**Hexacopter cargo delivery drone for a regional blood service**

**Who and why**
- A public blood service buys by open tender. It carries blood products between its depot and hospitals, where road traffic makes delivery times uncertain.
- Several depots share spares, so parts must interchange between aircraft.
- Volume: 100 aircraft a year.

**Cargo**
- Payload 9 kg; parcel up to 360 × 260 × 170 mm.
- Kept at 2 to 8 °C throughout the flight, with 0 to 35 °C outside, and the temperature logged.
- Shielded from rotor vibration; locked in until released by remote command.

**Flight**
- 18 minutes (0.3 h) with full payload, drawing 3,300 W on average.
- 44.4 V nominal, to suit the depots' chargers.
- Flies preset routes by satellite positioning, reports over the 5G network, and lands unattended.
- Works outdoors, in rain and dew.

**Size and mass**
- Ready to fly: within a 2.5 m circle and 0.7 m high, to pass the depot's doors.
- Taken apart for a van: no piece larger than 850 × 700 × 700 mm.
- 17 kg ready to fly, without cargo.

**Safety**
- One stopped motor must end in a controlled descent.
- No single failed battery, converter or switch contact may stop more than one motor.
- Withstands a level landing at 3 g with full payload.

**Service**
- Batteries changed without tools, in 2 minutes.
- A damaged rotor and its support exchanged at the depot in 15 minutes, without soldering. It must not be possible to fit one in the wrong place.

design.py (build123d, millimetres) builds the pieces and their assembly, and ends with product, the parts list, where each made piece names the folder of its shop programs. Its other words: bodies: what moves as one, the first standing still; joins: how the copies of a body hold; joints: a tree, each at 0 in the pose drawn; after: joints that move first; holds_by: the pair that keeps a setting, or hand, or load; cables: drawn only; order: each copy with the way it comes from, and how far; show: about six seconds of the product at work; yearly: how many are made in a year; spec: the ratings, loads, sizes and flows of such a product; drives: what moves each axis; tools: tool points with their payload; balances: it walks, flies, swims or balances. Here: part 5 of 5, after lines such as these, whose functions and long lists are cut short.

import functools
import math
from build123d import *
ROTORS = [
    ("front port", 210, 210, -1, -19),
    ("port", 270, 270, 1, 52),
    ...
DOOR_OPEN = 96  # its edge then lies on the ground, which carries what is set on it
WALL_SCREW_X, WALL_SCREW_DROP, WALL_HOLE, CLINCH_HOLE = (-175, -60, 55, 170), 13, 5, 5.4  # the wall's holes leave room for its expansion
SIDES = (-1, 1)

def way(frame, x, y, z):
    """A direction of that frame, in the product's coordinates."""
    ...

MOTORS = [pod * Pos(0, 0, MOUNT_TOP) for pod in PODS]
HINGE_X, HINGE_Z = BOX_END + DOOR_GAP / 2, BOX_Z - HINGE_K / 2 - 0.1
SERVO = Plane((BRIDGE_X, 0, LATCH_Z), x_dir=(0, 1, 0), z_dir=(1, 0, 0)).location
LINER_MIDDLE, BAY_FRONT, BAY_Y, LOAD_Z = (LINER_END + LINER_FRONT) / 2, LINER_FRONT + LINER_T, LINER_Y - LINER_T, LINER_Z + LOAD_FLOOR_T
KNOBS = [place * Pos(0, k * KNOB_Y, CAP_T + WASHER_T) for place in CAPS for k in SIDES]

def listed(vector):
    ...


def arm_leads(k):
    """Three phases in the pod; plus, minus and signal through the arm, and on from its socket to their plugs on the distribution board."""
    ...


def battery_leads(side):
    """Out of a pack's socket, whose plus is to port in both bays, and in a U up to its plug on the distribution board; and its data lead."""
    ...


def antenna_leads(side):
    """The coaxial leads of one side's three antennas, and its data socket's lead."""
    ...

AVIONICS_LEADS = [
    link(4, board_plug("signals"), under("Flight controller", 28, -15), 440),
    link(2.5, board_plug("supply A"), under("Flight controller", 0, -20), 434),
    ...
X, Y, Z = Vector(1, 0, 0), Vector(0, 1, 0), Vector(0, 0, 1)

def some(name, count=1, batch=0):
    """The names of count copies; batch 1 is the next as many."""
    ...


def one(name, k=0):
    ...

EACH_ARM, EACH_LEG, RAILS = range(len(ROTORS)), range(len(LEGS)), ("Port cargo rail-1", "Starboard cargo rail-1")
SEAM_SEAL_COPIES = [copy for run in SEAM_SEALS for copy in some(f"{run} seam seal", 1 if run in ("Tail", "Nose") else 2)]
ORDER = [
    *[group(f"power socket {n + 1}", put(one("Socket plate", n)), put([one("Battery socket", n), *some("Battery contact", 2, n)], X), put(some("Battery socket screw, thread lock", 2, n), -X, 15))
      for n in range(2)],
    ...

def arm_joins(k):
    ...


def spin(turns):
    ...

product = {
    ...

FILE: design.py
    "joins": [
        *[join for k in EACH_ARM for join in arm_joins(k)],
        *[[one("Skid saddle", n), one("Leg", n), "glue"] for n in EACH_LEG],
        *[[one("Skid plug", n), one("Skid", n % 2), "glue"] for n in EACH_LEG],
        # The knurled inserts are melted in, not pressed cold
        *[[one("Knob insert", n), one("Battery knob", n), "press"] for n in range(len(KNOBS))],
        *[[insert, "Sensor case-1", "press"] for insert in some("Sensor case insert", 4)],
        *[[seal, "Belly shell-1", "glue"] for seal in SEAM_SEAL_COPIES],
        *[[nut, rail, "press"] for n, rail in enumerate(RAILS) for nut in some("Rail nut", len(WALL_SCREW_X), n)],
        ["Cargo strap-1", "Load floor-1", "tie"],
        # The box roof is bonded to the rails with elastic MS polymer, which lets the ASA grow on the aluminium
        *[join for n in range(2) for join in (
            [one("Mast jack", n), one("Mast foot", n), "glue"], [one("Tie eye", n), one("Skid", n), "glue"], [one("Tie eye", n), "Cross tie-1", "glue"],
            [one("Front skid cap", n), one("Skid", n), "press"], [one("Rear skid cap", n), one("Skid", n), "press"],
            *[[inside, one("Battery case", n), "glue"] for inside in (*some("Battery cells", 2, n), one("Battery monitor", n))], *[[pin, one("Battery case", n), "press"] for pin in some("Battery pin", 2, n)],
            ["Box roof-1", RAILS[n], "glue"], [one("Hinge nut plate", n), "Cargo box-1", "glue"], [one("Hinge nut plate", 2 + n), "Box door-1", "glue"],
            [one("Side liner", n), "Floor liner-1", "glue"], ["Ceiling liner-1", one("Side liner", n), "glue"], [one("Cold pack", n), "Load floor-1", "rests"])],
        *[[one(a), one(b), "glue"] for a, b in (
            ("Status display", "Belly shell"), ("Floor liner", "Cargo box"), ("Load floor", "Floor liner"), ("Front liner", "Floor liner"), ("Ceiling liner", "Front liner"), ("Cold pack rack", "Front liner"),
            ("Door reed switch", "Latch bridge"), ("Temperature probe", "Latch bridge"), ("Latch keeper", "Box door"), ("Door magnet", "Box door"), ("Door liner", "Box door"), ("Door seal", "Door liner"),
            ("Landing camera", "Sensor case"), ("Range finder", "Sensor case"), ("Radar altimeter", "Sensor case"), ("Stereo camera", "Sensor case"))],
    ],
    "joints": [
        *[{"name": f"{rotor[0]} rotor", "type": "hinge", "on": "airframe", "moves": f"{rotor[0]} rotor", "at": listed(motor.position), "axis": listed(way(motor, *Z))} for rotor, motor in zip(ROTORS, MOTORS)],
        {"name": "latch", "type": "hinge", "on": "airframe", "moves": "latch", "at": listed(SERVO.position), "axis": [1, 0, 0], "range": [0, 90]},
        {"name": "door", "type": "hinge", "on": "airframe", "moves": "door", "at": [HINGE_X, 0, HINGE_Z], "axis": [0, 1, 0], "range": [0, DOOR_OPEN], "after": {"latch": 90},
         "holds_by": ["Latch cam-1", "Latch keeper-1"]},
    ],
    "drives": [
        *[{"joint": f"{rotor[0]} rotor", "by": [one("Motor stator", k), one("Motor rotor", k)], "rated": 1.6, "peak": 2.8, "speed": 4000 * 6} for k, rotor in enumerate(ROTORS)],
        {"joint": "latch", "by": ["Latch servo case-1", "Latch servo output-1"], "rated": 0.65, "peak": 2, "speed": 375},
    ],
    "tools": [{"on": "Load floor-1", "at": [LINER_MIDDLE, 0, LOAD_Z], "payload_kg": 9}],
    "balances": True,
    # Rails. 44.4 V, 75 A in hover, 140 A in a climb and 180 A for seconds at full speed: two packs in parallel, each by two 10 AWG leads and an XT90 plug to the distribution board.
    # A pack's own board stays off until both packs are within 0.5 V, and reports charge, current and temperature to the flight controller by its data lead.
    # Three step-down converters on the distribution board, each behind its own 3 A fuse, lock out only below 11 V:
    # 5 V A, 5 A, for the flight controller alone; 5 V B, 5 A, for its second input and the latch servo; 12 V, 3 A, for the mission computer alone.
    # Each speed controller, behind a 40 A fuse and an XT60 plug, makes its own 12 V and 3.3 V. The arming line enables those: it comes straight from the packs,
    # through either pole of the arming switch and a resistor for each arm, and each controller bridges a gap of 0.3 s. With the switch off, the gate drivers lose their supply and the motors stop.
    # Each motor, 23 A from the supply (30 A for seconds): three phase leads from the bridge on its speed controller board, which also drives a three-colour lamp.
    # Before the motors start, the flight controller sets each lamp's colour by station, with a command on the throttle wire.
    # That board measures each low side's current and its own temperature, and limits a phase to 40 A.
    # Each speed controller: two 14 AWG leads, and a signal lead with throttle and telemetry on one wire, arming line and ground, through the arm's plug.
    # Flight controller: two supply leads, each with battery voltage and one pack's current, and a signal lead with six throttle lines, the servo's pulse and the arming line's state.
    # It reads the satellite receiver, door reed switch and temperature probe, and drives the display, each by its own lead.
    # Mission computer: 12 V, on a latching JST VH plug that takes no other lead; it feeds and reads the modem, the two data sockets and, by the nose lead, both cameras, the radar and the range finder.
    # Latch servo: ground, 5 V behind a 3 A fuse (2.6 A stalled) and pulse, on a 2.54 mm servo header. Six antennas: RG178 to modem and receiver.
    "cables": [*[cable for k in EACH_ARM for cable in arm_leads(k)], *[cable for side in SIDES for cable in battery_leads(side) + antenna_leads(side)], *AVIONICS_LEADS],
    "order": ORDER,
    "show": [
        {"light": True, "seconds": 0.5},
        {"move": spin(4), "seconds": 3, "steady": True},
        {"move": {"latch": 90}, "seconds": 0.7},
        {"move": {"door": DOOR_OPEN}, "seconds": 1.8},
    ],
    "spec": {"grams": 17000, "volts": 44.4, "watts": 3300, "run_hours": 0.3, "use": "outdoor"},
}
